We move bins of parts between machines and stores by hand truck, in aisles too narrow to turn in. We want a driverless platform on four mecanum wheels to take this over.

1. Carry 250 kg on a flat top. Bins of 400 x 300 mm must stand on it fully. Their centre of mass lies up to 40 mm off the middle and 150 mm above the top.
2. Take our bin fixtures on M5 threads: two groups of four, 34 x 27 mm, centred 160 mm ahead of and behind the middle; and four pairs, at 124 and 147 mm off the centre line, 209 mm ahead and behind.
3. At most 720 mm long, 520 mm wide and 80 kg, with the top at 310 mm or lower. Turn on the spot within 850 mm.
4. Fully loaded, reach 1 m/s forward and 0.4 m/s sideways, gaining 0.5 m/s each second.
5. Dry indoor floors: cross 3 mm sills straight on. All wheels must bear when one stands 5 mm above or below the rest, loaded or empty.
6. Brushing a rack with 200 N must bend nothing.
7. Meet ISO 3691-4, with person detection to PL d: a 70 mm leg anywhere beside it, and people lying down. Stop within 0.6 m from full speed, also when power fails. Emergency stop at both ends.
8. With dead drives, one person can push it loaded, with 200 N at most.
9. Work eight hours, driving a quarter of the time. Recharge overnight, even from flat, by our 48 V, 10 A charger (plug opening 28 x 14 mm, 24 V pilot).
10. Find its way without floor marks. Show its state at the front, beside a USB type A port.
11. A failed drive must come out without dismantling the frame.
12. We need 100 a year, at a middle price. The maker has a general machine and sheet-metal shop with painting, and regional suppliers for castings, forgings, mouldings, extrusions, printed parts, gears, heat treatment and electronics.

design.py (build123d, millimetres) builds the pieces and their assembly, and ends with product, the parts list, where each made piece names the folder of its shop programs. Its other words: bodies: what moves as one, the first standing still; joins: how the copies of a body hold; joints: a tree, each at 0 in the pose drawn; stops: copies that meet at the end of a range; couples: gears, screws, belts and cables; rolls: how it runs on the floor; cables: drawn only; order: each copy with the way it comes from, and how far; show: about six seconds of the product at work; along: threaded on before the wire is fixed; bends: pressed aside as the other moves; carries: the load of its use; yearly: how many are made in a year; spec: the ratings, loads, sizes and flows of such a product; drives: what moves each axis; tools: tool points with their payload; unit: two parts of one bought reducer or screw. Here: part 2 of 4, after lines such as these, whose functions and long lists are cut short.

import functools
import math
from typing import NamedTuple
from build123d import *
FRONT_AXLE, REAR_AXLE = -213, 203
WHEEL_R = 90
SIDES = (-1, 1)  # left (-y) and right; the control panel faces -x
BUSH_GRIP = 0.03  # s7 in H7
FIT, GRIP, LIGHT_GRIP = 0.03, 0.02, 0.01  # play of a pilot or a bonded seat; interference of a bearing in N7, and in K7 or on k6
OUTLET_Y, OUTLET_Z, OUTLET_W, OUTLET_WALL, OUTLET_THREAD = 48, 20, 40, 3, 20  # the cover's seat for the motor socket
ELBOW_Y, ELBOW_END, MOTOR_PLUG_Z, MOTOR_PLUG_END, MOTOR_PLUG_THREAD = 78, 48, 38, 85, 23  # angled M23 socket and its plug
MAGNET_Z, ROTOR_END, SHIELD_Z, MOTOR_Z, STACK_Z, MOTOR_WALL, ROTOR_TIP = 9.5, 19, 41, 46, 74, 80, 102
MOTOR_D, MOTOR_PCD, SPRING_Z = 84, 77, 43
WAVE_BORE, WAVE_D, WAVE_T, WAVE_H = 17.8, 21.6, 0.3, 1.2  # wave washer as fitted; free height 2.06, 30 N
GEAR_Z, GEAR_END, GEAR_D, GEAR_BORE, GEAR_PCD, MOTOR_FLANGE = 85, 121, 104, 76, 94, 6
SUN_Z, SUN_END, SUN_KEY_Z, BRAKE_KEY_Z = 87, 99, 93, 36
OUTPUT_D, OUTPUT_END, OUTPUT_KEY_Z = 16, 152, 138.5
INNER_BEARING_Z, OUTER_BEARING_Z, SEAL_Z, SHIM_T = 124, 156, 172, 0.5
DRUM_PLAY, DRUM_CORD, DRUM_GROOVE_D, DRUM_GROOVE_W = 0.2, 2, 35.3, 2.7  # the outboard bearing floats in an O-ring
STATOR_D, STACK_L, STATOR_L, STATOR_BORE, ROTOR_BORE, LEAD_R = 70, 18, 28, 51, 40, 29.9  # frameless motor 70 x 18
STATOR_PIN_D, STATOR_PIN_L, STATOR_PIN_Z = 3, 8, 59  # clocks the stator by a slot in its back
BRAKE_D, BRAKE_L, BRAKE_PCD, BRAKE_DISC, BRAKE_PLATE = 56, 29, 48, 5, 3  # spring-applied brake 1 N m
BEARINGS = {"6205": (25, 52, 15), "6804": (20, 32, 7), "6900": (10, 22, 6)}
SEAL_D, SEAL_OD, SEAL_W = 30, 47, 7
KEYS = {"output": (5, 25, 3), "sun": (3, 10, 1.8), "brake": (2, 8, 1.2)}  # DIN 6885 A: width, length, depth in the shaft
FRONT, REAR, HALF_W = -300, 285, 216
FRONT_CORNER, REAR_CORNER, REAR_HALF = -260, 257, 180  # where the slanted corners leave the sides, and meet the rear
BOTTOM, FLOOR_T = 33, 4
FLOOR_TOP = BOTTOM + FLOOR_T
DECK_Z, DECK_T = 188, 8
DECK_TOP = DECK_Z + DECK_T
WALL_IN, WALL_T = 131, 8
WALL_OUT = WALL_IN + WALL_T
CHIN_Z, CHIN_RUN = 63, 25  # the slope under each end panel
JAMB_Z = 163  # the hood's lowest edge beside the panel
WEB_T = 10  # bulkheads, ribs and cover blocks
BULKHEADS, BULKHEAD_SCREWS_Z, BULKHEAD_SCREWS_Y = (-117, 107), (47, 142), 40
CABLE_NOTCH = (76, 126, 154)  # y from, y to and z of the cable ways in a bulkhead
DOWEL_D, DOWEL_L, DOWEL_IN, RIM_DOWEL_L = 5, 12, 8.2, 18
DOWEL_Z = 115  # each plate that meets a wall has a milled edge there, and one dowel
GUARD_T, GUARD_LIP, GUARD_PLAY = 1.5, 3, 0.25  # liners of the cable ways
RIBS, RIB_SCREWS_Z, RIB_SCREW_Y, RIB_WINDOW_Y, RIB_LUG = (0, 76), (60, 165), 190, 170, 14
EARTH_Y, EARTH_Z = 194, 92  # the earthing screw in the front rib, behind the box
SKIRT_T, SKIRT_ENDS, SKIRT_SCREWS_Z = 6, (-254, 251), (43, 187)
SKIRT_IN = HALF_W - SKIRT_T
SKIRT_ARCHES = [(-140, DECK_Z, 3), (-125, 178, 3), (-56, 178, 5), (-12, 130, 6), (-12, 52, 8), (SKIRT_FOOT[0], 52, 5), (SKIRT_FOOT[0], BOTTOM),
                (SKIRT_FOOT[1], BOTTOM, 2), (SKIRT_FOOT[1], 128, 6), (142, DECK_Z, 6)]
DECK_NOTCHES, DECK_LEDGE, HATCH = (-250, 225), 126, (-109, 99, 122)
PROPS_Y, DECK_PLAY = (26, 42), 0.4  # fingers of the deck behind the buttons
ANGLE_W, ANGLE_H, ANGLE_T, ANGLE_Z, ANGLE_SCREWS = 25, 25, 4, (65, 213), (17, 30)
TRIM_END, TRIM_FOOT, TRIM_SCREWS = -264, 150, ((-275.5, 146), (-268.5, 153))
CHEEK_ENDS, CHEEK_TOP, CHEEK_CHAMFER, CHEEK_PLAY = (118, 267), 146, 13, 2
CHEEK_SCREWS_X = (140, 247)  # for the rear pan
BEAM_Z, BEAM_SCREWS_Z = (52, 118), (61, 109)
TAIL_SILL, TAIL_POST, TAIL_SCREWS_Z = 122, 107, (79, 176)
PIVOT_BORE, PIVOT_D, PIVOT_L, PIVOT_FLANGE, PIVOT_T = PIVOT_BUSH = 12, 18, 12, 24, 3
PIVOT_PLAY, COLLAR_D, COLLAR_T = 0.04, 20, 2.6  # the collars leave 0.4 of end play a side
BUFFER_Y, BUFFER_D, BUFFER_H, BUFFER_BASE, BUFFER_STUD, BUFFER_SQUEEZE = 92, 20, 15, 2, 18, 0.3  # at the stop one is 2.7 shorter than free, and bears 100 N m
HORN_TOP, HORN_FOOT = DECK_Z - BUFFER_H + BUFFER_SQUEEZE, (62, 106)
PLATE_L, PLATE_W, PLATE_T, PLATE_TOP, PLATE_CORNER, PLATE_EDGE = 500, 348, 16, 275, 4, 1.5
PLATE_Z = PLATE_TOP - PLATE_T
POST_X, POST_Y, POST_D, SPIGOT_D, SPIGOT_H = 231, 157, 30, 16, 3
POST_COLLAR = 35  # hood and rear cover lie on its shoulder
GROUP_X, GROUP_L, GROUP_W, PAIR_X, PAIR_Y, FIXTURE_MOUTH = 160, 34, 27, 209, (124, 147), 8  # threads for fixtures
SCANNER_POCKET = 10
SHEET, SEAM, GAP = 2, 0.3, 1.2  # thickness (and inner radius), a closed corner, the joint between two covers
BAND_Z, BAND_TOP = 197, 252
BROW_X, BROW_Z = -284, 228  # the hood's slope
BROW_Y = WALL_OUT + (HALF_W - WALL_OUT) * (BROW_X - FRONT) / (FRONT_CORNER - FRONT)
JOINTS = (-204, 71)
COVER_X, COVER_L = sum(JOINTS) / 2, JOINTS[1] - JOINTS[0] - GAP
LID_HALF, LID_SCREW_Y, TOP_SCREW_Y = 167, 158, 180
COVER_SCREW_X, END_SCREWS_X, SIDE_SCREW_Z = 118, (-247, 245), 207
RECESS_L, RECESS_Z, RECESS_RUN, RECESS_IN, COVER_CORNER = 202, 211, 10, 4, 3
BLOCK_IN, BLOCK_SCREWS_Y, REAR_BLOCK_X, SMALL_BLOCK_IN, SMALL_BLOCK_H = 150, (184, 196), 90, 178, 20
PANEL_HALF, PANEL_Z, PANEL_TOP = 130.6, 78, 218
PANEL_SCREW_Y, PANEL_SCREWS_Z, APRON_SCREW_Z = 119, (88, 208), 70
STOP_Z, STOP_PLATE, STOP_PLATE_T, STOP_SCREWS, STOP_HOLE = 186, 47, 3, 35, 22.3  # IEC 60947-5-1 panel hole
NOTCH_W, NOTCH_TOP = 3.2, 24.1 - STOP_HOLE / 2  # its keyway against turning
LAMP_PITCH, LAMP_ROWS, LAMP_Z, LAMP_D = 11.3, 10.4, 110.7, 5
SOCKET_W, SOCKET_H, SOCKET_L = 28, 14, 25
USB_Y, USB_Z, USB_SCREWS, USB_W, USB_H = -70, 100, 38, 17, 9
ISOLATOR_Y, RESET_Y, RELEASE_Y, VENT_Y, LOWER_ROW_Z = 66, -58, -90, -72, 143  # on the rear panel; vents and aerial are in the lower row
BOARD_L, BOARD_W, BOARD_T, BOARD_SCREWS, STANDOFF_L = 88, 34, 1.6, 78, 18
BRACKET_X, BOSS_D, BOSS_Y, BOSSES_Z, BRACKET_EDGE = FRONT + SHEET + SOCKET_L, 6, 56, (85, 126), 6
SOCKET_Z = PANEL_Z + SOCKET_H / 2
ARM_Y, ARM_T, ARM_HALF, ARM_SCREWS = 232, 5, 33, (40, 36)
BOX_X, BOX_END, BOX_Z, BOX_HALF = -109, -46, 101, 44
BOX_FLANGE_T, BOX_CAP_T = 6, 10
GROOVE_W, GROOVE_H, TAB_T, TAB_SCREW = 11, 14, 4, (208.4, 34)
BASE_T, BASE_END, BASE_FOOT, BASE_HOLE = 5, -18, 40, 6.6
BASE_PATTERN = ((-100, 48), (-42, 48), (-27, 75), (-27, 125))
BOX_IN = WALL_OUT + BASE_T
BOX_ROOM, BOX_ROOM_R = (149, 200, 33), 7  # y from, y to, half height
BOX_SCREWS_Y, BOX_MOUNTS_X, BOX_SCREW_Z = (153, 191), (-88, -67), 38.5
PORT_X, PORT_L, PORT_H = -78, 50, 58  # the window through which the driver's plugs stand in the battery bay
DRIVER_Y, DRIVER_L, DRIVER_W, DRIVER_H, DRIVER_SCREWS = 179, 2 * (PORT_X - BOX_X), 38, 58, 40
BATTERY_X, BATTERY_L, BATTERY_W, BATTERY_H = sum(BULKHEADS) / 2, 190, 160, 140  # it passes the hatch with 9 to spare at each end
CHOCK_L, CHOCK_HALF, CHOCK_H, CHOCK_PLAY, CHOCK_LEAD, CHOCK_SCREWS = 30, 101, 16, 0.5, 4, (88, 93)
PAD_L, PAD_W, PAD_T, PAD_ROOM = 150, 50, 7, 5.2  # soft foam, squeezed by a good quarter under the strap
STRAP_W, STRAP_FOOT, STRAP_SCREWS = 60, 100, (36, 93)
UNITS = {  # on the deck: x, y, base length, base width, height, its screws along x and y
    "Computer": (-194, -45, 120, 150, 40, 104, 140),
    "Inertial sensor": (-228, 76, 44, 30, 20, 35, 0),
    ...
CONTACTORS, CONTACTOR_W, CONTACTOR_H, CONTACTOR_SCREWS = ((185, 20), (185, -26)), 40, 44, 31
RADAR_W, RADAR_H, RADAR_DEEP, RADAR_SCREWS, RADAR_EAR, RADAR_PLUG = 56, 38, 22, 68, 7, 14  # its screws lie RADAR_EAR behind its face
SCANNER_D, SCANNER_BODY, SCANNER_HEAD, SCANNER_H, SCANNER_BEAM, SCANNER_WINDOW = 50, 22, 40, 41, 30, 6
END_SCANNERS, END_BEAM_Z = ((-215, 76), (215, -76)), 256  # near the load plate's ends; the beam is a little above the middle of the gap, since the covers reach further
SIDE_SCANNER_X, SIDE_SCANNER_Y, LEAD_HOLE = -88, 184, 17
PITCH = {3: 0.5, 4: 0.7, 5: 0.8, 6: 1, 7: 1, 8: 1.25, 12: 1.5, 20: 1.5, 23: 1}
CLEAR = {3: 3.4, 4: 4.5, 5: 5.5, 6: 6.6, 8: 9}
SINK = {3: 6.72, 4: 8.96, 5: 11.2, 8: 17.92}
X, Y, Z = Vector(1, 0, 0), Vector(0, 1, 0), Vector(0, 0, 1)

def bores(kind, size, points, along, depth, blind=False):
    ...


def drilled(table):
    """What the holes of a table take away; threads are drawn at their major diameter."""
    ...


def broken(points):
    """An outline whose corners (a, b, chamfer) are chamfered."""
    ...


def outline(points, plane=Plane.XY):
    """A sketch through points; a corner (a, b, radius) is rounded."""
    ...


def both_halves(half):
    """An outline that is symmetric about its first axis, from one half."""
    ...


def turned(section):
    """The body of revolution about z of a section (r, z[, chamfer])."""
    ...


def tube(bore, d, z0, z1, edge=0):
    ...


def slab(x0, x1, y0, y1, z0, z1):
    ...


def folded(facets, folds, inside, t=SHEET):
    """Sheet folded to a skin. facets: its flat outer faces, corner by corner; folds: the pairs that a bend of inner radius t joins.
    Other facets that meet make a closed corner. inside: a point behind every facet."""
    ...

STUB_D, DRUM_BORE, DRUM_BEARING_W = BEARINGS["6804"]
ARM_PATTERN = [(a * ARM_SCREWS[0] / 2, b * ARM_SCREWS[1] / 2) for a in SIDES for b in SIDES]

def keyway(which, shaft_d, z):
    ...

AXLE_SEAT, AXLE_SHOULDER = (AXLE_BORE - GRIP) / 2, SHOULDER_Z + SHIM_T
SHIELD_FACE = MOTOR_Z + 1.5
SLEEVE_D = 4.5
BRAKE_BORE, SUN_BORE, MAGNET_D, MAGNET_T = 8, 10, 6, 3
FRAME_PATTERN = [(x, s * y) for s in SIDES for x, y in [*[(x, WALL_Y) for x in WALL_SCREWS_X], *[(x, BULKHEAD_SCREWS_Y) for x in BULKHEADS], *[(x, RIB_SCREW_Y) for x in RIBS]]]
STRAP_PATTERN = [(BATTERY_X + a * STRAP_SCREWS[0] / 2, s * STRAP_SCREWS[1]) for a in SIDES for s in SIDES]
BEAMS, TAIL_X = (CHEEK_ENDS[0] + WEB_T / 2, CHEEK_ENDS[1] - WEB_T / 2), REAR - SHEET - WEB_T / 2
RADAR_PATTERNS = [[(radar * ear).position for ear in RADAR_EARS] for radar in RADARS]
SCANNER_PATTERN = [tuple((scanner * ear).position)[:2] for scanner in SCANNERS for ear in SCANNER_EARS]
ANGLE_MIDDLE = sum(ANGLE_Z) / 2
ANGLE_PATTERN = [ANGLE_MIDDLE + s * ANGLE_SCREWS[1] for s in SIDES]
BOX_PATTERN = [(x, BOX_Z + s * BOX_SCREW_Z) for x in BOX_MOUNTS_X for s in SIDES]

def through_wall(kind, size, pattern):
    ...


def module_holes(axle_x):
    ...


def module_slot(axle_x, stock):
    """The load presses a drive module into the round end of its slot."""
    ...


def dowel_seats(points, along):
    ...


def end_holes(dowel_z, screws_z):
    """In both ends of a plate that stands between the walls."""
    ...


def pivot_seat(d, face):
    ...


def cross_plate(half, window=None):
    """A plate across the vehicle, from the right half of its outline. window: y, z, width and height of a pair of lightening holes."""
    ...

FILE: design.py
BULKHEAD_HOLES = end_holes(DOWEL_Z, BULKHEAD_SCREWS_Z) | {
    "pivot": pivot_seat(PIVOT_D, 1),
    "floor": bores("tap", 4, [(0, s * BULKHEAD_SCREWS_Y, FLOOR_TOP) for s in SIDES], Z, 9, True),
    "deck": bores("tap", 4, [(0, s * BULKHEAD_SCREWS_Y, DECK_Z) for s in SIDES], -Z, 9, True)}


def make_bulkhead(stock=0):
    """The rear one holds the front bush of the pendulum axle."""
    (y0, y1, z), end = CABLE_NOTCH, WALL_IN + stock
    with BuildPart() as bulkhead:
        add(cross_plate([(end, FLOOR_TOP), (end, DECK_Z), (y1, DECK_Z), (y1, z, 5), (y0, z, 5), (y0, DECK_Z)], (66, 100, 70, 76)))
        add(drilled(BULKHEAD_HOLES), mode=Mode.SUBTRACT)
    return bulkhead.part


TAIL_HOLES = end_holes(DOWEL_Z, TAIL_SCREWS_Z) | {
    "pivot": pivot_seat(PIVOT_D, -1),
    "radar": bores("tap", 4, [p - X * TAIL_X for p in RADAR_PATTERNS[-1]], -Z, 9, True),
    "panel": bores("tap", 4, [(WEB_T / 2, s * PANEL_SCREW_Y, z) for s in SIDES for z in (APRON_SCREW_Z, *PANEL_SCREWS_Z)], -X, WEB_T)}


def make_tail_plate(stock=0):
    """Ties the walls' ends, holds the rear bush of the pendulum axle, and carries rear panel and apron."""
    (low, top), end = ANGLE_Z, WALL_IN + stock
    with BuildPart() as tail:
        add(cross_plate([(end, low), (end, top), (TAIL_POST, top, 3), (TAIL_POST, TAIL_SILL, 5)]))
        add(drilled(TAIL_HOLES), mode=Mode.SUBTRACT)
    return tail.part


BEAM_MIDDLE = sum(BEAM_Z) / 2
BEAM_WINDOW = (66, BEAM_MIDDLE, 70, 30)
BEAM_HOLES = end_holes(BEAM_MIDDLE, BEAM_SCREWS_Z) | {"pivot": pivot_seat(PIVOT_BORE, -1)}
BUFFER_BEAM_HOLES = BEAM_HOLES | {"buffers": bores("tap", 6, [(0, s * BUFFER_Y, HORN_TOP) for s in SIDES], -Z, BUFFER_STUD + 2, True)}


def make_cradle_beam(stock=0):
    """Two beams and two cheeks make the cradle in which both rear modules swing about the vehicle's long axis, so that all four wheels bear."""
    with BuildPart() as beam:
        add(cross_plate([(WALL_IN + stock, z) for z in BEAM_Z], BEAM_WINDOW))
        add(drilled(BEAM_HOLES), mode=Mode.SUBTRACT)
    return beam.part


def make_buffer_beam(stock=0):
    """The cradle's front beam. The buffers on its horns press under the deck: they centre the axle, damp it, and take a lean of the frame before the stop does."""
    horn = [(HORN_FOOT[1], BEAM_Z[1], 5), (BUFFER_Y + BUFFER_D / 2, HORN_TOP), (BUFFER_Y - BUFFER_D / 2, HORN_TOP), (HORN_FOOT[0], BEAM_Z[1], 10)]
    with BuildPart() as beam:
        add(cross_plate([*[(WALL_IN + stock, z) for z in BEAM_Z], *horn], BEAM_WINDOW))
        add(drilled(BUFFER_BEAM_HOLES), mode=Mode.SUBTRACT)
    return beam.part


CHEEK_HOLES = {"module": module_holes(REAR_AXLE),
               "beams": through_wall("clear", 5, [(x, z) for x in BEAMS for z in BEAM_SCREWS_Z]),
               "dowels": through_wall("ream", DOWEL_D, [(x, BEAM_MIDDLE) for x in BEAMS])}
CHEEK_EDGE_HOLES = {"pan": bores("tap", 4, [(x, 0, FLOOR_TOP) for x in CHEEK_SCREWS_X], Z, 9, True)}


def make_cradle_cheek(stock=0):
    """Carries a rear drive module, in the plane of the wall."""
    x0, x1 = CHEEK_ENDS
    shape = [(x0, FLOOR_TOP, 2), (x1 - CHEEK_CHAMFER, FLOOR_TOP), (x1, BEAM_Z[0], 2), (x1, CHEEK_TOP, 6), (x0, CHEEK_TOP, 6)]
    with BuildPart() as cheek:
        extrude(outline(shape, Plane.XZ), amount=WALL_T / 2, both=True)
        extrude(module_slot(REAR_AXLE, stock), amount=WALL_T, both=True, mode=Mode.SUBTRACT)
        add(drilled(CHEEK_HOLES | CHEEK_EDGE_HOLES), mode=Mode.SUBTRACT)
    return cheek.part


TRUNNION_SHANK, TRUNNION_JOURNAL, TRUNNION_TIP = PIVOT_BORE + BUSH_GRIP, PIVOT_BORE - PIVOT_PLAY, COLLAR_T + PIVOT_L
TRUNNION = ((0, 0.5 - WEB_T), (TRUNNION_SHANK / 2, 0.5 - WEB_T, 0.5), (TRUNNION_SHANK / 2, 0), (COLLAR_D / 2, 0, 0.3), (COLLAR_D / 2, COLLAR_T, 0.3),
            (TRUNNION_JOURNAL / 2, COLLAR_T), (TRUNNION_JOURNAL / 2, TRUNNION_TIP, 0.8), (0, TRUNNION_TIP))


def make_trunnion():
    """Pressed into a beam as far as its collar, which runs against the bush's flange; z = 0 on the beam."""
    with BuildPart() as trunnion:
        add(turned(TRUNNION))
    return trunnion.part


def make_notch_guard():
    """Straddles a bulkhead in its cable way; the deck keeps it down."""
    y0, y1, z = CABLE_NOTCH

    def way(inset):
        return outline([(y0 + inset, z + inset, 5 - inset), (y1 - inset, z + inset, 5 - inset), (y1 - inset, DECK_Z), (y0 + inset, DECK_Z)], Plane.YZ)

    half = WEB_T / 2 + GUARD_PLAY
    with BuildPart() as guard:
        extrude(way(-GUARD_LIP), amount=half + GUARD_T, both=True)
        extrude(way(-GUARD_LIP), amount=half, both=True, mode=Mode.SUBTRACT)
        extrude(way(GUARD_PLAY), amount=half, both=True)
        extrude(way(GUARD_PLAY + GUARD_T), amount=WEB_T, both=True, mode=Mode.SUBTRACT)
    return guard.part


def make_port_guard():
    """Lines the hole for a scanner's lead in a wall, from the inside; the lead's plug passes it with 2 to spare. z = 0 on the wall."""
    r, bore, end = LEAD_HOLE / 2 - GUARD_PLAY, LEAD_HOLE / 2 - GUARD_PLAY - GUARD_T, WALL_T + 0.5
    with BuildPart() as guard:
        add(turned(((bore, -GUARD_T, 0.5), (r + GUARD_LIP, -GUARD_T), (r + GUARD_LIP, 0), (r, 0), (r, end, 0.4), (bore, end))))
    return guard.part


RIB_HOLES = {"wall": bores("tap", 5, [(0, WALL_OUT, z) for z in RIB_SCREWS_Z], Y, 13, True),
             "dowels": dowel_seats([(0, WALL_OUT, DOWEL_Z)], Y),
             "skirt": bores("tap", 4, [(0, SKIRT_IN, z) for z in SKIRT_SCREWS_Z], -Y, 9, True),
             "floor": bores("tap", 4, [(0, RIB_SCREW_Y, FLOOR_TOP)], Z, 9, True),
             "deck": bores("tap", 4, [(0, RIB_SCREW_Y, DECK_Z)], -Z, 9, True),
             "earth": bores("tap", 4, [(-WEB_T / 2, EARTH_Y, EARTH_Z)], X, WEB_T)}


def make_rib(stock=0):
    """Outrigger from wall to side plate; its lug stands in a notch of the deck."""
    lug, root = SKIRT_IN - RIB_LUG, WALL_OUT - stock
    with BuildPart() as rib:
        extrude(outline([(root, FLOOR_TOP), (SKIRT_IN, FLOOR_TOP), (SKIRT_IN, DECK_TOP), (lug, DECK_TOP), (lug, DECK_Z), (root, DECK_Z)], Plane.YZ), amount=WEB_T / 2, both=True)
        with BuildSketch(Plane.YZ):
            with Locations((RIB_WINDOW_Y, sum(RIB_SCREWS_Z) / 2)):
                RectangleRounded(30, 80, 10)
        extrude(amount=WEB_T, both=True, mode=Mode.SUBTRACT)
        add(drilled(RIB_HOLES), mode=Mode.SUBTRACT)
    return rib.part


def side_plate_holes(side):
    return {"ribs": bores("sunk", 4, [(x, side * SKIRT_T / 2, z) for x in RIBS for z in SKIRT_SCREWS_Z], Y * -side, SKIRT_T)}


def make_side_plate(side):
    shape = [(SKIRT_ENDS[1], DECK_Z), (SKIRT_ENDS[1], DECK_TOP), (SKIRT_ENDS[0], DECK_TOP), (SKIRT_ENDS[0], DECK_Z), *SKIRT_ARCHES]
    with BuildPart() as plate:
        extrude(outline(shape, Plane.XZ), amount=SKIRT_T / 2, both=True)
        add(drilled(side_plate_holes(side)), mode=Mode.SUBTRACT)
    return plate.part


def make_side_plate_left():
    return make_side_plate(-1)


def make_side_plate_right():
    return make_side_plate(1)


POSTS = [(a * POST_X, s * POST_Y) for a in SIDES for s in SIDES]
BLOCKS_X = [COVER_X + a * COVER_SCREW_X for a in SIDES]


def pattern(x, y, along_x, along_y):
    return sorted({(x + a * along_x / 2, y + b * along_y / 2) for a in SIDES for b in SIDES})


UNIT_PATTERN = [*[p for x, y, _, _, _, a, b in UNITS.values() for p in pattern(x, y, a, b)],
                *[(x + s * CONTACTOR_SCREWS / 2, y + s * CONTACTOR_SCREWS / 2) for x, y in CONTACTORS for s in SIDES]]
DECK_HOLES = {"frame": bores("clear", 4, [(x, y, DECK_Z) for x, y in FRAME_PATTERN], Z, DECK_T),
              "radars": bores("tap", 4, [p - Z * DECK_T for ears in RADAR_PATTERNS[1:-1] for p in ears], Z, DECK_T),
              "scanners": bores("tap", 4, [(x, y, DECK_Z) for x, y in SCANNER_PATTERN], Z, DECK_T),
              "posts": bores("sunk", 8, [(x, y, DECK_Z) for x, y in POSTS], Z, DECK_T),
              "blocks": bores("sunk", 4, [(x, s * y, DECK_Z) for x in (*BLOCKS_X, REAR_BLOCK_X, *END_SCREWS_X) for s in SIDES for y in BLOCK_SCREWS_Y], Z, DECK_T),
              "trims": bores("clear", 3, [(x, s * y, DECK_Z) for s in SIDES for x, y in TRIM_SCREWS], Z, DECK_T),
              "units": bores("tap", 4, [(x, y, DECK_Z) for x, y in UNIT_PATTERN], Z, DECK_T)}


def deck_end(notch, end, way):
    """The edge behind an end panel, from the middle out: a finger that backs the panel beside its button, a ledge on the wall, room for the panel angle or the tail plate.."""
    tip, angle = end + way * (SHEET + DECK_PLAY), end + way * (SHEET + ANGLE_W + 1)
    return [(notch, PROPS_Y[0], 4), (tip, PROPS_Y[0], 1), (tip, PROPS_Y[1], 1), (notch, PROPS_Y[1], 4), (notch, DECK_LEDGE, 4), (angle, DECK_LEDGE, 1), (angle, WALL_IN + DECK_PLAY)]


def make_deck():
    """Its edge shows at the corners; the battery lifts out through the hatch, which also gives reach to the drivers' plugs."""
    lug, play = SKIRT_IN - RIB_LUG - DECK_PLAY, WEB_T / 2 + DECK_PLAY
    notches = [p for x in RIBS for p in ((x - play, SKIRT_IN), (x - play, lug), (x + play, lug), (x + play, SKIRT_IN))]
    start, end = SKIRT_ENDS[0] - DECK_PLAY, SKIRT_ENDS[1] + DECK_PLAY
    half = [*deck_end(DECK_NOTCHES[0], FRONT, 1), (BROW_X + 3, WALL_IN + DECK_PLAY), (BROW_X + 3, BROW_Y - 1), (BROW_X, BROW_Y), (FRONT_CORNER, HALF_W), (start, HALF_W), (start, SKIRT_IN), *notches,
            (end, SKIRT_IN), (end, HALF_W), (REAR_CORNER, HALF_W), (REAR, REAR_HALF), (REAR, WALL_IN + DECK_PLAY), *deck_end(DECK_NOTCHES[1], REAR, -1)[::-1]]
    with BuildPart() as deck:
        extrude(outline(both_halves(half), Plane.XY.offset(DECK_Z)), amount=DECK_T, dir=Z)
        extrude(outline(both_halves([(HATCH[0], HATCH[2], 10), (HATCH[1], HATCH[2], 10)]), Plane.XY.offset(DECK_Z)), amount=DECK_T, dir=Z, mode=Mode.SUBTRACT)
        add(drilled(DECK_HOLES), mode=Mode.SUBTRACT)
    return deck.part


def make_corner_trim(side):
    """Closes the front of a wheel arch; its face carries the deck's grey edge down to the wall."""
    corner = Vector(FRONT_CORNER - FRONT, HALF_W - WALL_OUT).normalized()
    face = Plane((FRONT, WALL_OUT, 0), z_dir=(corner.Y, -corner.X, 0))
    band = [(WALL_OUT, TRIM_FOOT), (BROW_Y - 1.2, TRIM_FOOT + (DECK_Z - TRIM_FOOT) * (1 - 2.2 / (BROW_Y + 1 - WALL_OUT))), (BROW_Y - 1.2, DECK_TOP - 1.3), (WALL_OUT, JAMB_Z - 1)]
    with BuildPart() as trim:
        extrude(outline([(WALL_OUT, TRIM_FOOT), (BROW_Y + 1, DECK_Z), (WALL_OUT, DECK_Z)], Plane.YZ.offset(FRONT)), amount=TRIM_END - FRONT, dir=X)
        split(bisect_by=face.offset(SHEET + 0.5))  # room for the hood
        extrude(outline(band, Plane.YZ.offset(FRONT)), amount=BROW_X + 2.7 - FRONT, dir=X)
        split(bisect_by=face)
        add(drilled({"deck": bores("plain", 2.3, [(x, y, DECK_Z) for x, y in TRIM_SCREWS], -Z, 10, True)}), mode=Mode.SUBTRACT)
        if side < 0:
            mirror(about=Plane.XZ, mode=Mode.REPLACE)
    return trim.part


def make_corner_trim_left():
    return make_corner_trim(-1)


def make_corner_trim_right():
    return make_corner_trim(1)


ANGLE_PANEL_Z = sorted({s * (z - ANGLE_MIDDLE) for z in (*PANEL_SCREWS_Z, APRON_SCREW_Z) for s in SIDES})
ANGLE_HOLES = {"wall": bores("clear", 4, [(ANGLE_SCREWS[0], ANGLE_T, z - ANGLE_MIDDLE) for z in ANGLE_PATTERN], -Y, ANGLE_T),
               "panel": bores("tap", 4, [(0, WALL_IN - PANEL_SCREW_Y, z) for z in ANGLE_PANEL_Z], X, ANGLE_T)}


def make_panel_angle():
    """Drilled alike at both ends, so that it fits either side of the control panel."""
    with BuildPart() as angle:
        extrude(outline([(0, 0), (ANGLE_W, 0), (ANGLE_W, ANGLE_T), (ANGLE_T, ANGLE_T), (ANGLE_T, ANGLE_H), (0, ANGLE_H)]), amount=ANGLE_Z[1] - ANGLE_MIDDLE, both=True)
        add(drilled(ANGLE_HOLES), mode=Mode.SUBTRACT)
    return angle.part


BLOCK_OUT, BLOCK_TOP = HALF_W - SHEET, BAND_TOP - SHEET
SMALL_BLOCK_HOLES = {"deck": bores("tap", 4, [(0, y, DECK_TOP) for y in BLOCK_SCREWS_Y], Z, 9, True),
                     "side": bores("tap", 4, [(0, BLOCK_OUT, SIDE_SCREW_Z)], -Y, 9, True)}
BLOCK_HOLES = SMALL_BLOCK_HOLES | {"top": bores("tap", 3, [(0, y, BLOCK_TOP) for y in (LID_SCREW_Y, TOP_SCREW_Y)], -Z, 9, True)}


def make_cover_block():
    """Holds side cover and lid."""
    shape = [(SMALL_BLOCK_IN, DECK_TOP), (BLOCK_OUT, DECK_TOP), (BLOCK_OUT, BLOCK_TOP, 4), (BLOCK_IN, BLOCK_TOP, 2), (BLOCK_IN, BLOCK_TOP - 16, 2), (SMALL_BLOCK_IN, BLOCK_TOP - 32, 6)]
    with BuildPart() as block:
        extrude(outline(shape, Plane.YZ), amount=WEB_T / 2, both=True)
        add(drilled(BLOCK_HOLES), mode=Mode.SUBTRACT)
    return block.part


def make_hood_block():
    """Holds the hood or the rear cover."""
    top = DECK_TOP + SMALL_BLOCK_H
    with BuildPart() as block:
        extrude(outline([(SMALL_BLOCK_IN, DECK_TOP), (BLOCK_OUT, DECK_TOP), (BLOCK_OUT, top, 3), (SMALL_BLOCK_IN, top, 3)], Plane.YZ), amount=WEB_T / 2, both=True)
        add(drilled(SMALL_BLOCK_HOLES), mode=Mode.SUBTRACT)
    return block.part


POST_H = PLATE_Z - DECK_TOP
POST = ((0, 0), (POST_COLLAR / 2, 0, 0.5), (POST_COLLAR / 2, BLOCK_TOP - DECK_TOP), (POST_D / 2, BLOCK_TOP - DECK_TOP), (POST_D / 2, POST_H, 0.5),
        (SPIGOT_D / 2 - 0.3, POST_H), (SPIGOT_D / 2 - 0.3, POST_H + SPIGOT_H - 0.5, 0.6), (0, POST_H + SPIGOT_H - 0.5))
POST_HOLES = {"deck": bores("tap", 8, [(0, 0, 0)], Z, 19, True), "plate": bores("tap", 5, [(0, 0, POST_H + SPIGOT_H - 0.5)], -Z, 13, True)}


def make_post():
    with BuildPart() as post:
        add(turned(POST))
        add(drilled(POST_HOLES), mode=Mode.SUBTRACT)
    return post.part


FIXTURE_PATTERN = [*[p for a in SIDES for p in pattern(a * GROUP_X, 0, GROUP_L, GROUP_W)], *[(a * PAIR_X, s * y) for a in SIDES for s in SIDES for y in PAIR_Y]]  # they fix the load, and take lifting eyes
PLATE_THREAD = PLATE_T - 3 * PITCH[5] + 0.1  # the core holes run through
PLATE_HOLES = {"posts": bores("sunk", 5, [(x, y, PLATE_T) for x, y in POSTS], -Z, PLATE_T - SPIGOT_H),
               "fixtures": bores("tap", 5, [(x, y, PLATE_T) for x, y in FIXTURE_PATTERN], -Z, PLATE_THREAD, True),
               "rail": bores("tap", 5, [(0, s * POST_Y, PLATE_T) for s in SIDES], -Z, PLATE_THREAD, True)}  # for a load rail; blanking screws close them
PLATE_MOUTHS = {"fixtures": FIXTURE_MOUTH, "rail": SINK[5]}
PLATE_OUTLINE = broken([(a * PLATE_L / 2, b * PLATE_W / 2, PLATE_CORNER) for a, b in ((1, 1), (-1, 1), (-1, -1), (1, -1))])
PLATE_POCKETS = [*[(p, SPIGOT_D, SPIGOT_H) for p in POSTS], *[(p, SCANNER_HEAD + 4, SCANNER_POCKET) for p in END_SCANNERS]]


def make_load_plate():
    with BuildPart() as plate:
        extrude(outline(PLATE_OUTLINE), amount=PLATE_T)
        chamfer(plate.edges().group_by(Axis.Z)[-1], PLATE_EDGE)
        for at, d, depth in PLATE_POCKETS:
            with Locations(at):
                Cylinder(d / 2, 2 * depth, mode=Mode.SUBTRACT)
        add(drilled(PLATE_HOLES), mode=Mode.SUBTRACT)
        for name, mouth in PLATE_MOUTHS.items():
            with Locations(*[hole.at for hole in PLATE_HOLES[name]]):
                CounterSinkHole(5 / 2, mouth / 2, counter_sink_angle=90)
    return plate.part

# ================================================================ outboard arm and driver box: z from the box's middle, drawn for the right side
BOX_FRONT = BOX_X - BOX_FLANGE_T
BOX_OUTLINE = both_halves([(BOX_IN, BOX_HALF), (HALF_W - GROOVE_W, BOX_HALF), (HALF_W, BOX_HALF - GROOVE_W)])
BOX_NOTCH_L = 2 * (PORT_X - BOX_X) + PORT_L
BOX_END_PATTERN = [(y, s * BOX_SCREW_Z) for y in BOX_SCREWS_Y for s in SIDES]
TAB_PATTERN = [(TAB_SCREW[0], s * TAB_SCREW[1]) for s in SIDES]
BOX_HOLES = {"arm": bores("tap", 4, [(BOX_X, y, z) for y, z in BOX_END_PATTERN], X, 10, True),
             "cap": bores("tap", 4, [(BOX_END, y, z) for y, z in BOX_END_PATTERN[:2]], -X, 8, True),
             "tabs": bores("clear", 3, [(BOX_END, y, z) for y, z in TAB_PATTERN], -X, TAB_T),
             "base": bores("tap", 4, [(x, BOX_IN, z - BOX_Z) for x, z in BOX_PATTERN], Y, 9, True)}


def make_driver_box():
    y0, y1, half = BOX_ROOM
    with BuildPart() as box:
        extrude(outline(BOX_OUTLINE, Plane.YZ.offset(BOX_X)), amount=BOX_END - BOX_X, dir=X)
        for s in SIDES:  # grooves to reach the cap's screws
            low, high = sorted((s * (BOX_HALF - GROOVE_H), s * BOX_HALF))
            add(slab(BOX_X, BOX_END - TAB_T, HALF_W - GROOVE_W, HALF_W, low, high), mode=Mode.SUBTRACT)
        extrude(outline(both_halves([(y0, half, BOX_ROOM_R), (y1, half, BOX_ROOM_R)]), Plane.YZ.offset(BOX_X)), amount=BOX_END - BOX_X, dir=X, mode=Mode.SUBTRACT)
        with BuildSketch(Plane.XZ.offset(-BOX_IN)):  # open toward the flange, so that the box slides over the driver
            with Locations((BOX_X, 0)):
                RectangleRounded(BOX_NOTCH_L, PORT_H, BOX_ROOM_R)
        extrude(amount=BOX_IN - y0 - 1, mode=Mode.SUBTRACT)
        add(drilled(BOX_HOLES), mode=Mode.SUBTRACT)
    return box.part


def base_holes(side):
    return {"box": bores("sunk", 4, [(x, -side * BASE_T / 2, z) for x, z in BOX_PATTERN], Y * side, BASE_T),
            "wall": bores("plain", BASE_HOLE, [(x, side * BASE_T / 2, z) for x, z in BASE_PATTERN], Y * -side, BASE_T)}


def make_box_base(side):
    """z as in the vehicle. It is screwed to the wall from outside; its wide holes let box and arm settle on the outboard bearing."""
    top = BOX_Z + BOX_HALF
    with BuildPart() as base:
        extrude(outline([(BOX_X, BASE_FOOT, 4), (BASE_END, BASE_FOOT, 4), (BASE_END, top, 12), (BOX_X, top)], Plane.XZ), amount=BASE_T / 2, both=True)
        with BuildSketch(Plane.XZ):
            with Locations((PORT_X, BOX_Z)):
                RectangleRounded(PORT_L, PORT_H, BOX_ROOM_R)
        extrude(amount=BASE_T, both=True, mode=Mode.SUBTRACT)
        add(drilled(base_holes(side)), mode=Mode.SUBTRACT)
    return base.part


def make_box_base_left():
    return make_box_base(-1)


def make_box_base_right():
    return make_box_base(1)


BOX_FLANGE_HOLES = {"arm": bores("clear", 4, [(BOX_FRONT, y, z) for y, z in BOX_END_PATTERN], X, BOX_FLANGE_T),
                    "driver": bores("sunk", 4, [(BOX_FRONT, DRIVER_Y, s * DRIVER_SCREWS / 2) for s in SIDES], X, BOX_FLANGE_T)}
BOX_CAP_HOLES = {"box": bores("sunk", 4, [(BOX_END + BOX_CAP_T, y, z) for y, z in BOX_END_PATTERN[:2]], -X, BOX_CAP_T),
                 "tabs": bores("tap", 3, [(BOX_END + BOX_CAP_T, y, z) for y, z in TAB_PATTERN], -X, BOX_CAP_T)}


def make_box_flange():
    with BuildPart() as flange:
        extrude(outline(BOX_OUTLINE, Plane.YZ.offset(BOX_FRONT)), amount=BOX_FLANGE_T, dir=X)
        add(drilled(BOX_FLANGE_HOLES), mode=Mode.SUBTRACT)
    return flange.part


def make_box_cap():
    with BuildPart() as cap:
        extrude(outline(BOX_OUTLINE, Plane.YZ.offset(BOX_END)), amount=BOX_CAP_T, dir=X)
        add(drilled(BOX_CAP_HOLES), mode=Mode.SUBTRACT)
    return cap.part


def arm_holes(side):
    return {"drum": bores("sunk", 4, [(FRONT_AXLE + a, side * ARM_Y, WHEEL_R + b) for a, b in ARM_PATTERN], Y * -side, ARM_T),
            "box": bores("sunk", 4, [(BOX_FRONT - ARM_T, side * y, BOX_Z + z) for y, z in BOX_END_PATTERN], X, ARM_T)}


def make_arm(side):
    """Carries the outboard bearing of a front wheel; its foot lies on the driver box."""
    low, high, nose = WHEEL_R - ARM_HALF, WHEEL_R + ARM_HALF, FRONT_AXLE - ARM_HALF
    face = [(x, side * ARM_Y, z) for x, z in ((nose, low), (BOX_FRONT, low), (BOX_FRONT, high), (nose, high))]
    foot = [(BOX_FRONT, side * y, z) for y, z in ((ARM_Y, low), (BOX_IN, low), *[(y, BOX_Z + z) for y, z in BOX_OUTLINE[:3]], (HALF_W, high), (ARM_Y, high))]
    with BuildPart() as arm:
        add(folded([face, foot], {(0, 1)}, (FRONT_AXLE, 0, WHEEL_R), ARM_T))
        fillet(arm.edges().filter_by(Axis.Y).group_by(Axis.X)[0], ARM_HALF - 1)
        add(drilled(arm_holes(side)), mode=Mode.SUBTRACT)
    return arm.part


def make_arm_left():
    return make_arm(-1)


def make_arm_right():
    return make_arm(1)


# ================================================================ covers
OPENING_HALF, OPENING_TOP = PANEL_HALF + 0.8, PANEL_TOP + GAP


def side_screws(xs, sides=SIDES):
    return [h for s in sides for h in bores("clear", 4, [(x, s * HALF_W, SIDE_SCREW_Z) for x in xs], Y * -s, SHEET)]


def top_openings(d, points):
    return bores("plain", d, [(x, y, BAND_TOP) for x, y in points], -Z, SHEET)


def top_screws(points):
    return bores("sunk", 3, [(x, y, BAND_TOP) for x, y in points], -Z, SHEET)


def across(half):
    """A facet that is symmetric about y = 0, from its right half."""
    return [*half, *[(x, -y, z) for x, y, z in reversed(half)]]


def each_side(facet):
    return [[(x, s * y, z) for x, y, z in facet] for s in SIDES]


HOOD_HOLES = {"sides": side_screws(END_SCREWS_X[:1]), "posts": top_openings(POST_D + 1.5, POSTS[:2]), "scanner": top_openings(SCANNER_HEAD + 3, END_SCANNERS[:1])}


def make_hood():
    """The corners are closed seams, with a small relief at the top."""
    end = JOINTS[0] - GAP / 2
    top = across([(BROW_X, BROW_Y, BAND_TOP), (FRONT_CORNER, HALF_W, BAND_TOP), (end, HALF_W, BAND_TOP)])
    brow = across([(BROW_X, BROW_Y, BAND_TOP), (FRONT, WALL_OUT, BROW_Z)])
    front = across([(FRONT, WALL_OUT, BROW_Z), (FRONT, WALL_OUT, JAMB_Z), (FRONT, OPENING_HALF, JAMB_Z), (FRONT, OPENING_HALF, OPENING_TOP)])
    corner = [(FRONT_CORNER, HALF_W, BAND_TOP), (BROW_X, BROW_Y, BAND_TOP), (FRONT, WALL_OUT, BROW_Z), (FRONT, WALL_OUT, JAMB_Z), (BROW_X, BROW_Y, BAND_Z), (FRONT_CORNER, HALF_W, BAND_Z)]
    side = [(x, HALF_W, z) for x, z in ((FRONT_CORNER, BAND_TOP), (end, BAND_TOP), (end, BAND_Z), (FRONT_CORNER, BAND_Z))]
    with BuildPart() as hood:
        add(folded([top, brow, front, *each_side(corner), *each_side(side)], {(0, 1), (1, 2), (0, 3), (0, 4), (0, 5), (0, 6)}, (0, 0, DECK_Z)))
        add(drilled(HOOD_HOLES), mode=Mode.SUBTRACT)
    return hood.part


REAR_COVER_HOLES = {"sides": side_screws(END_SCREWS_X[1:]), "posts": top_openings(POST_D + 1.5, POSTS[2:]), "scanner": top_openings(SCANNER_HEAD + 3, END_SCANNERS[1:]),
                    "front": top_screws([(REAR_BLOCK_X, s * LID_SCREW_Y) for s in SIDES])}


def make_rear_cover():
    """Plastic, in a paint without metal flake: a radar looks through each side. Its rear face is."""
    start = JOINTS[1] + GAP / 2
    top = across([(start, HALF_W, BAND_TOP), (REAR_CORNER, HALF_W, BAND_TOP), (REAR, REAR_HALF, BAND_TOP)])
    back = across([(REAR, REAR_HALF, BAND_TOP), (REAR, REAR_HALF, BAND_Z), (REAR, OPENING_HALF, BAND_Z), (REAR, OPENING_HALF, OPENING_TOP)])
    corner = [(REAR_CORNER, HALF_W, BAND_TOP), (REAR, REAR_HALF, BAND_TOP), (REAR, REAR_HALF, BAND_Z), (REAR_CORNER, HALF_W, BAND_Z)]
    side = [(x, HALF_W, z) for x, z in ((start, BAND_TOP), (REAR_CORNER, BAND_TOP), (REAR_CORNER, BAND_Z), (start, BAND_Z))]
    with BuildPart() as cover:
        add(folded([top, back, *each_side(corner), *each_side(side)], {(0, k) for k in range(1, 6)}, (0, 0, DECK_Z)))
        add(drilled(REAR_COVER_HOLES), mode=Mode.SUBTRACT)
    return cover.part


SIDE_COVER_HOLES = {"side": side_screws([a * COVER_SCREW_X for a in SIDES], [1]), "top": top_screws([(a * COVER_SCREW_X, TOP_SCREW_Y) for a in SIDES])}


def make_side_cover():
    """Plastic, in a paint without metal flake: a radar looks through it. x from its middle. The bevelled recess is a tab bent inward."""
    end, tab = COVER_L / 2, RECESS_L / 2
    top = [(a * end, y, BAND_TOP) for a, y in ((-1, HALF_W), (1, HALF_W), (1, LID_HALF + GAP), (-1, LID_HALF + GAP))]
    half = [(end, BAND_TOP), (end, BAND_Z), (tab + RECESS_RUN, BAND_Z), (tab, RECESS_Z)]
    side = [(x, HALF_W, z) for x, z in (*half, *[(-x, z) for x, z in reversed(half)])]
    half = [(tab - GAP, HALF_W, RECESS_Z), (tab + RECESS_RUN - GAP, HALF_W - RECESS_IN, BAND_Z)]
    recess = [*half, *[(-x, y, z) for x, y, z in reversed(half)]]
    with BuildPart() as cover:
        add(folded([top, side, recess], {(0, 1), (1, 2)}, (0, 0, DECK_TOP)))
        fillet([cover.edges().filter_by(Axis.Y).sort_by_distance((a * end, HALF_W, BAND_Z))[0] for a in SIDES], COVER_CORNER)
        add(drilled(SIDE_COVER_HOLES), mode=Mode.SUBTRACT)
    return cover.part


LID_HOLES = {"blocks": top_screws([(x, s * LID_SCREW_Y) for x in BLOCKS_X for s in SIDES]), "scanner": HOOD_HOLES["scanner"]}


def make_lid():
    """Under the load plate, over the battery."""
    with BuildPart() as lid:
        with BuildSketch(Plane.XY.offset(BLOCK_TOP)):
            with Locations((COVER_X, 0)):
                RectangleRounded(COVER_L, 2 * LID_HALF, 1)
        extrude(amount=SHEET)
        add(drilled(LID_HOLES), mode=Mode.SUBTRACT)
    return lid.part


# End panels and aprons have x = 0 on their outer face, and +x inward.
def in_panel(kind, size, points):
    return bores(kind, size, [(0, y, z) for y, z in points], X, SHEET)


LAMPS = [(-k * LAMP_PITCH, LAMP_Z + row * LAMP_ROWS / 2) for row in (1, -1) for k in range(-2, 3)]  # the upper row first, each from the left
STOP_PATTERN = pattern(0, STOP_Z, STOP_SCREWS, STOP_SCREWS)
PANEL_FIXING = in_panel("clear", 4, [(s * PANEL_SCREW_Y, z) for s in SIDES for z in PANEL_SCREWS_Z])
CONTROL_PANEL_HOLES = {"angles": PANEL_FIXING, "stop": in_panel("plain", STOP_HOLE, [(0, STOP_Z)]), "lamps": in_panel("plain", LAMP_D + 0.8, LAMPS),
                       "usb": in_panel("clear", 3, pattern(USB_Y, USB_Z, USB_SCREWS, 0)), "clinch": in_panel("plain", 4.2, STOP_PATTERN)}
REAR_PANEL_HOLES = {"tail": PANEL_FIXING, "switches": in_panel("plain", STOP_HOLE, [(-y, STOP_Z) for y in (0, ISOLATOR_Y, RESET_Y, RELEASE_Y)]),
                    "antenna": in_panel("plain", 12.3, [(-ISOLATOR_Y, LOWER_ROW_Z)]), "clinch": CONTROL_PANEL_HOLES["clinch"]}


def panel_blank():
    with BuildSketch(Plane.YZ) as blank:
        with Locations((0, (PANEL_Z + PANEL_TOP) / 2)):
            RectangleRounded(2 * PANEL_HALF, PANEL_TOP - PANEL_Z, 1)
    return blank.sketch


def make_control_panel():
    with BuildPart() as panel:
        extrude(panel_blank(), amount=SHEET)
        with BuildSketch(Plane.YZ):
            with Locations((0, SOCKET_Z)):
                Rectangle(SOCKET_W, SOCKET_H)
            with Locations((USB_Y, USB_Z)):
                RectangleRounded(USB_W, USB_H, 1.5)
        extrude(amount=SHEET, mode=Mode.SUBTRACT)
        add(drilled(CONTROL_PANEL_HOLES), mode=Mode.SUBTRACT)
    return panel.part


def make_rear_panel():
    """With a second stop button, isolator, reset button, the brake release's key switch, vents, aerial and a window for the rear radar."""
    with BuildPart() as panel:
        extrude(panel_blank(), amount=SHEET)
        with BuildSketch(Plane.YZ):
            with Locations((-VENT_Y, LOWER_ROW_Z)):
                with GridLocations(7, 0, 9, 1):
                    SlotOverall(36, 3, rotation=90)
            with Locations((0, TAIL_SILL + RADAR_H / 2)):
                RectangleRounded(RADAR_W + 1, RADAR_H + 1, 1)
            with Locations((-ISOLATOR_Y, STOP_Z), (-RELEASE_Y, STOP_Z)):
                Rectangle(NOTCH_W, NOTCH_TOP, align=(Align.CENTER, Align.MIN))
        extrude(amount=SHEET, mode=Mode.SUBTRACT)
        add(drilled(REAR_PANEL_HOLES), mode=Mode.SUBTRACT)
    return panel.part


APRON_HOLES = {"angles": in_panel("clear", 4, [(s * PANEL_SCREW_Y, APRON_SCREW_Z) for s in SIDES])}


def make_apron():
    """Plastic, in a paint without metal flake: the front radar looks through it."""
    face = across([(0, PANEL_HALF, PANEL_Z - GAP), (0, PANEL_HALF, CHIN_Z)])
    chin = across([(0, PANEL_HALF, CHIN_Z), (CHIN_RUN, PANEL_HALF, BOTTOM)])
    with BuildPart() as apron:
        add(folded([face, chin], {(0, 1)}, (100, 0, WHEEL_R)))
        add(drilled(APRON_HOLES), mode=Mode.SUBTRACT)
    return apron.part


STOP_PLATE_HOLES = {"panel": bores("clear", 3, [(a, b, STOP_PLATE_T) for a, b in pattern(0, 0, STOP_SCREWS, STOP_SCREWS)], -Z, STOP_PLATE_T)}


def make_stop_plate():
    with BuildPart() as plate:
        with BuildSketch():
            RectangleRounded(STOP_PLATE, STOP_PLATE, 4.5)
            Circle(STOP_HOLE / 2, mode=Mode.SUBTRACT)
            Rectangle(NOTCH_W, NOTCH_TOP, align=(Align.CENTER, Align.MIN), mode=Mode.SUBTRACT)
        extrude(amount=STOP_PLATE_T)
        add(drilled(STOP_PLATE_HOLES), mode=Mode.SUBTRACT)
    return plate.part


SOCKET_SCREWS = 18
BOSS_PATTERN = [(s * BOSS_Y, z) for s in SIDES for z in BOSSES_Z]
BRACKET_HOLES = {name: bores("clear", 3, [(BRACKET_X + SHEET, y, z) for y, z in points], -X, SHEET) for name, points in (
    ("panel", BOSS_PATTERN), ("board", pattern(0, LAMP_Z, BOARD_SCREWS, 0)), ("socket", pattern(0, SOCKET_Z, SOCKET_SCREWS, 0)))}


def make_lamp_bracket():
    """Holds the lamp board and the charging socket, on four bosses welded to the panel's back."""
    with BuildPart() as bracket:
        with BuildSketch(Plane.YZ.offset(BRACKET_X)):
            with Locations((0, sum(BOSSES_Z) / 2)):
                RectangleRounded(2 * (BOSS_Y + BRACKET_EDGE), BOSSES_Z[1] - BOSSES_Z[0] + 2 * BRACKET_EDGE, 4)
        extrude(amount=SHEET)
        add(drilled(BRACKET_HOLES), mode=Mode.SUBTRACT)
    return bracket.part


def make_lamp_board():
    with BuildPart() as board:
        with BuildSketch():
            RectangleRounded(BOARD_L, BOARD_W, 2)
            with GridLocations(BOARD_SCREWS, 0, 2, 1):
                Circle(1.6, mode=Mode.SUBTRACT)
            with GridLocations(LAMP_PITCH, LAMP_ROWS, 5, 2):
                with GridLocations(2.54, 0, 2, 1):
                    Circle(0.45, mode=Mode.SUBTRACT)
        extrude(amount=BOARD_T)
    return board.part


BATTERY_TOP = FLOOR_TOP + BATTERY_H
STRAP_TOP = BATTERY_TOP + PAD_ROOM + SHEET
STRAP_HOLES = {"floor": bores("clear", 4, [(x, y, FLOOR_TOP + SHEET) for x, y in STRAP_PATTERN], -Z, SHEET)}


def make_battery_strap():
    leg = BATTERY_W / 2 + SHEET + 0.5
    line = [(-STRAP_FOOT, FLOOR_TOP + SHEET), (-leg, FLOOR_TOP + SHEET), (-leg, STRAP_TOP), (leg, STRAP_TOP), (leg, FLOOR_TOP + SHEET), (STRAP_FOOT, FLOOR_TOP + SHEET)]
    facets = [[(BATTERY_X + s * STRAP_W / 2, *p) for s, p in ((-1, a), (1, a), (1, b), (-1, b))] for a, b in zip(line, line[1:])]
    with BuildPart() as strap:
        add(folded(facets, {(k, k + 1) for k in range(4)}, (0, 0, 0)))
        add(drilled(STRAP_HOLES), mode=Mode.SUBTRACT)
    return strap.part


CHOCK_BACK = BULKHEADS[1] - WEB_T / 2 - GUARD_PLAY - BATTERY_X
CHOCK_HOLES = {"floor": bores("clear", 4, [(CHOCK_SCREWS[0], s * CHOCK_SCREWS[1], CHOCK_H) for s in SIDES], -Z, CHOCK_H)}


def make_battery_chock():
    """Guides one end of the pack to its place, and bears on a bulkhead; x from the pack's middle."""
    with BuildPart() as chock:
        extrude(outline(both_halves([(CHOCK_BACK - CHOCK_L, CHOCK_HALF, 3), (CHOCK_BACK, CHOCK_HALF, 3)])), amount=CHOCK_H, dir=Z)
        for z, room in ((0, CHOCK_PLAY), (CHOCK_H / 2, CHOCK_PLAY), (CHOCK_H, CHOCK_PLAY + CHOCK_LEAD)):
            with BuildSketch(Plane.XY.offset(z)):
                RectangleRounded(BATTERY_L + 2 * room, BATTERY_W + 2 * room, 8 + room)
        loft(ruled=True, mode=Mode.SUBTRACT)
        add(drilled(CHOCK_HOLES), mode=Mode.SUBTRACT)
    return chock.part


def make_battery_pad():
    with BuildPart() as pad:
        with BuildSketch():
            RectangleRounded(PAD_W, PAD_L, 5)
        extrude(amount=PAD_T)
    return pad.part


# ================================================================ bought parts
def make_screw(standard, d, length):
    """ISO4762, ISO7380, ISO10642 or TAPPING; the origin is on the work's face, the shank points to -z."""
    r, tip = d / 2, ((0, -length), (0.4 * d, -length), (d / 2, 0.1 * d - length))
    if standard == "ISO4762":
        head_r, top, key = {3: 2.75, 4: 3.5, 5: 4.25, 6: 5}[d], d, {3: 2.5, 4: 3, 5: 4, 6: 5}[d]
        head = ((r, 0), (head_r, 0), (head_r, top, 0.1 * d))
    elif standard == "ISO10642":
        top, key = 0, {3: 2, 4: 2.5, 5: 3, 8: 5}[d]
        head = ((r, r - SINK[d] / 2), (SINK[d] / 2, 0))
    else:
        top, key = (0.55 * d if standard == "ISO7380" else 0.83 * d), 0.63 * d
        head = ((r, 0), (0.95 * d, 0), (0.95 * d, 0.15 * top), (0.84 * d, 0.45 * top), (0.66 * d, 0.76 * top), (0.4 * d, top))
    with BuildPart() as screw:
        add(turned((*tip, *head, (0, top))))
        with BuildSketch(Plane.XY.offset(top)):
            RegularPolygon(key / 2, 6, major_radius=False)
        extrude(amount=-0.4 * d, mode=Mode.SUBTRACT)
    return screw.part


def make_bearing_ring(name, outer):
    bore, d, width = BEARINGS[name]
    split_d = bore + 0.32 * (d - bore)
    return tube(split_d + 0.6, d, 0, width, 0.3) if outer else turned(((bore / 2, 0, 0.3), (split_d / 2, 0), (split_d / 2, width), (bore / 2, width, 0.3)))


def make_dowel(length, start, end):
    """A grooved pin. The ridges from start to end stand 0.25 over the hole when new, and are drawn as driven in."""
    plain, ridge = DOWEL_D / 2 - 0.01, DOWEL_D / 2 + 0.02
    return turned(((0, 0), (plain, 0, 0.4), (plain, start), (ridge, start + 0.5), (ridge, end - 0.5), (plain, end), (plain, length, 0.4), (0, length)))


def make_bush(bore, d, length, flange, t):
    seat = (d + BUSH_GRIP) / 2
    return turned(((bore / 2, t - length), (seat, t - length, 0.3), (seat, 0), (flange / 2, 0), (flange / 2, t, 0.3), (bore / 2, t, 0.3)))


def make_drum_ring():
    with BuildPart() as o_ring:
        Torus((DRUM_BORE + DRUM_CORD) / 2, DRUM_CORD / 2)
    return o_ring.part


def make_wave_washer():
    wave, turns = (WAVE_H - WAVE_T) / 2, [math.radians(10 * k) for k in range(36)]
    edges = [Edge.make_spline([(d / 2 * math.cos(a), d / 2 * math.sin(a), wave + wave * math.cos(3 * a)) for a in turns], periodic=True) for d in (WAVE_BORE, WAVE_D)]
    with BuildPart() as washer:
        extrude(Face.make_surface_from_curves(*edges), amount=WAVE_T, dir=Z)
    return washer.part


def make_lead_grommet():
    r, length = SLEEVE_D / 2, SHIELD_FACE - SHIELD_Z
    return turned(((1.25, -0.6), (r + 0.1, -0.6), (r + 0.4, 0), (r, 0), (r, length), (r + 0.4, length), (r + 0.4, length + 0.6), (1.25, length + 0.6)))


def make_shaft_seal():
    r, h, w = SEAL_D / 2, (SEAL_OD - SEAL_D) / 2, SEAL_W
    case = [(0.93, 0), (1, 0.1), (1, 0.9), (0.93, 1), (0.76, 1), (0.72, 0.95), (0.72, 0.28)]
    lips = [(0.3, 0.28), (0.25, 0.42), (0.4, 0.6), (0.36, 0.88), (0.23, 0.95), (0, 0.72), (0.205, 0.28), (0.21, 0.18), (0, 0.1), (0, 0.04), (0.22, 0)]
    return turned((*[(r + a * h, b * w) for a, b in case], *[(r + a * w, b * w) for a, b in lips]))


def make_key(which):
    width, length, _ = KEYS[which]
    with BuildPart() as key:
        with BuildSketch():
            SlotOverall(length, width)
        extrude(amount=width)
        chamfer(key.edges().filter_by(Plane.XY), 0.2)
    return key.part


def make_stator_stack():
    with BuildPart() as stack:
        add(tube(STATOR_BORE, STATOR_D, 0, STACK_L))
        with Locations((0, 0, STACK_L / 2)):
            with PolarLocations(STATOR_BORE / 2, 18):
                Box(2.4, 1.2, STACK_L, mode=Mode.SUBTRACT)  # slot mouths
        add(slab(MOTOR_D / 2 - STATOR_PIN_L - 0.3, STATOR_D, -STATOR_PIN_D / 2 - 0.05, STATOR_PIN_D / 2 + 0.05, 0, STACK_L), mode=Mode.SUBTRACT)  # for the pin
    return stack.part


def make_stator_windings():
    tall = (STATOR_L - STACK_L) / 2
    with BuildPart() as windings:
        add([tube(STATOR_BORE + 2.6, STATOR_D - 4, z, z + tall) for z in (-tall, STACK_L)])
        ends = windings.edges().filter_by(GeomType.CIRCLE).group_by(Axis.Z)
        chamfer(ends[0] + ends[-1], 0.3 * tall)
        with Locations((0, 0, -tall), (0, 0, STACK_L + tall)):
            with PolarLocations(LEAD_R, 18):
                Box(9, 1, 1.5 * tall, mode=Mode.SUBTRACT)  # between the coils
    return windings.part


def make_stator_leads():
    """Three phase leads, and the board with the Hall sensors."""
    top, upright = (STATOR_L + STACK_L) / 2, (Align.CENTER, Align.CENTER, Align.MIN)
    with BuildPart() as leads:
        add(tube(STATOR_BORE + 0.8, 2 * LEAD_R + 4, top, top + 1.2))
        split(bisect_by=Plane.YZ)
        with Locations((0, 0, STACK_L + 0.2)):
            with PolarLocations(STATOR_BORE / 2 + 0.65, 3, -12, 36):
                Box(1, 2.8, top + 0.8 - STACK_L, align=upright)
        with Locations((LEAD_R, 0, top)):
            with GridLocations(0, 1.4, 1, 5):
                Box(1.2, 1.2, 2.5, align=upright)
        with Locations((0, 0, top)):
            with PolarLocations(LEAD_R, 3, 170, 60):
                Cylinder(0.9, 15, align=upright)
    return leads.part


def make_magnet_rotor():
    with BuildPart() as rotor:
        add(tube(ROTOR_BORE, STATOR_BORE - 1.2, -2, STACK_L + 2))
        with Locations((0, 0, STACK_L / 2)):
            with PolarLocations(STATOR_BORE / 2 - 0.6, 20):
                Box(5.4, 0.5, STACK_L + 4, mode=Mode.SUBTRACT)  # between the magnets
    return rotor.part


BRAKE_COIL = BRAKE_DISC + BRAKE_PLATE + 0.15


def make_brake_body():
    """Coil body, armature plate and spacer sleeves."""
    with BuildPart() as body:
        add([tube(15, BRAKE_D, BRAKE_COIL, BRAKE_L, 0.5), tube(15, BRAKE_D - 1, BRAKE_DISC, BRAKE_DISC + BRAKE_PLATE)])
        with PolarLocations(BRAKE_PCD / 2, 3, 90):
            add(tube(0, 5.5, 0, BRAKE_COIL + 1))
            Hole(1.6)
    return body.part


def make_brake_disc():
    with BuildPart() as disc:
        add([tube(BRAKE_BORE, 40.5, 0, BRAKE_DISC), tube(BRAKE_BORE, 14, 0, 10)])
        add(slab(0, BRAKE_BORE / 2 + 1, -1, 1, 0, 10), mode=Mode.SUBTRACT)
    return disc.part


def make_reducer_ring():
    with BuildPart() as case:
        add(turned(((GEAR_BORE / 2, GEAR_Z, 0.5), (GEAR_D / 2, GEAR_Z, 0.5), (GEAR_D / 2, GEAR_END, 0.5), (AXLE_SEAT - FIT / 2, GEAR_END), (AXLE_SEAT - FIT / 2, INNER_BEARING_Z, 0.5),
                    (22, INNER_BEARING_Z), (22, GEAR_END - 3), (GEAR_BORE / 2, GEAR_END - 3))))
        with PolarLocations(GEAR_PCD / 2, 4, 45):
            Hole(CLEAR[5] / 2)
    return case.part


def make_reducer_sun():
    with BuildPart() as sun:
        add(tube(SUN_BORE, 19, SUN_Z, SUN_END, 0.5))
        add(slab(0, SUN_BORE / 2 + 1.4, -1.5, 1.5, SUN_Z, SUN_END), mode=Mode.SUBTRACT)
    return sun.part


def make_reducer_carrier():
    """Both planet stages, 5:1 and 4:1, without their teeth, and the keyed output shaft; all turn as one."""
    with BuildPart() as carrier:
        add(turned(((0, ROTOR_TIP + 0.5), (5.5, ROTOR_TIP + 0.5), (5.5, SUN_END + 0.5), (31, SUN_END + 0.5), (31, 102.5), (11.5, 102.5), (11.5, 114), (31, 114), (31, 117.5), (16, 117.5), (16, INNER_BEARING_Z),
                    ((OUTPUT_D - FIT) / 2, INNER_BEARING_Z), ((OUTPUT_D - FIT) / 2, OUTPUT_END, 0.5), (3, OUTPUT_END), (3, OUTPUT_END - 18), (0, OUTPUT_END - 18))))
        with PolarLocations(23.7, 3):
            add([tube(0, 27.6, SUN_Z + 1, SUN_END - 0.5), tube(0, 8, SUN_Z + 2, SUN_END + 1)])
        with PolarLocations(24.6, 3, 60):
            add([tube(0, 25.6, 103, 113.5), tube(0, 8, 104, 115)])
        add(keyway("output", OUTPUT_D, OUTPUT_KEY_Z), mode=Mode.SUBTRACT)
    return carrier.part


OUTLET = Location(Plane((0, OUTLET_Y, OUTLET_Z), x_dir=X, z_dir=Y))
OUTLET_SHANK = 10


def make_motor_socket():
    """Angled, for phases, brake, Hall sensors and encoder; it points along the module, toward the wheel."""
    with BuildPart() as socket:
        with Locations(OUTLET):
            add([tube(0, OUTLET_THREAD, -OUTLET_SHANK, 0, 0.5), tube(0, 27, 0, 4, 0.5), tube(0, 22, 4, ELBOW_Y - OUTLET_Y)])
        with Locations((0, ELBOW_Y)):
            add([tube(0, 26, OUTLET_Z - 13, MOTOR_PLUG_Z, 2), tube(0, MOTOR_PLUG_THREAD, MOTOR_PLUG_Z, ELBOW_END, 0.5)])
    return socket.part


def make_motor_plug():
    return turned(((0, ELBOW_END), (MOTOR_PLUG_THREAD / 2, ELBOW_END), (MOTOR_PLUG_THREAD / 2, MOTOR_PLUG_Z + 1), (13.5, MOTOR_PLUG_Z + 1, 0.5), (13.5, 56, 0.5), (11, 56), (11, 76), (8, MOTOR_PLUG_END), (0, MOTOR_PLUG_END)))


def make_socket_nut():
    with BuildPart() as nut:
        with BuildSketch():
            RegularPolygon(12, 6, major_radius=False)
            Circle(OUTLET_THREAD / 2, mode=Mode.SUBTRACT)
        extrude(amount=4)
    return nut.part


def make_hexagon(bore, flats, length):
    """A nut or a standoff."""
    with BuildPart() as hexagon:
        add(tube(bore, 1.18 * flats, 0, length, 0.08 * flats))
        with BuildSketch():
            RegularPolygon(flats / 2, 6, major_radius=False, rotation=30)
        extrude(amount=length, mode=Mode.INTERSECT)
    return hexagon.part
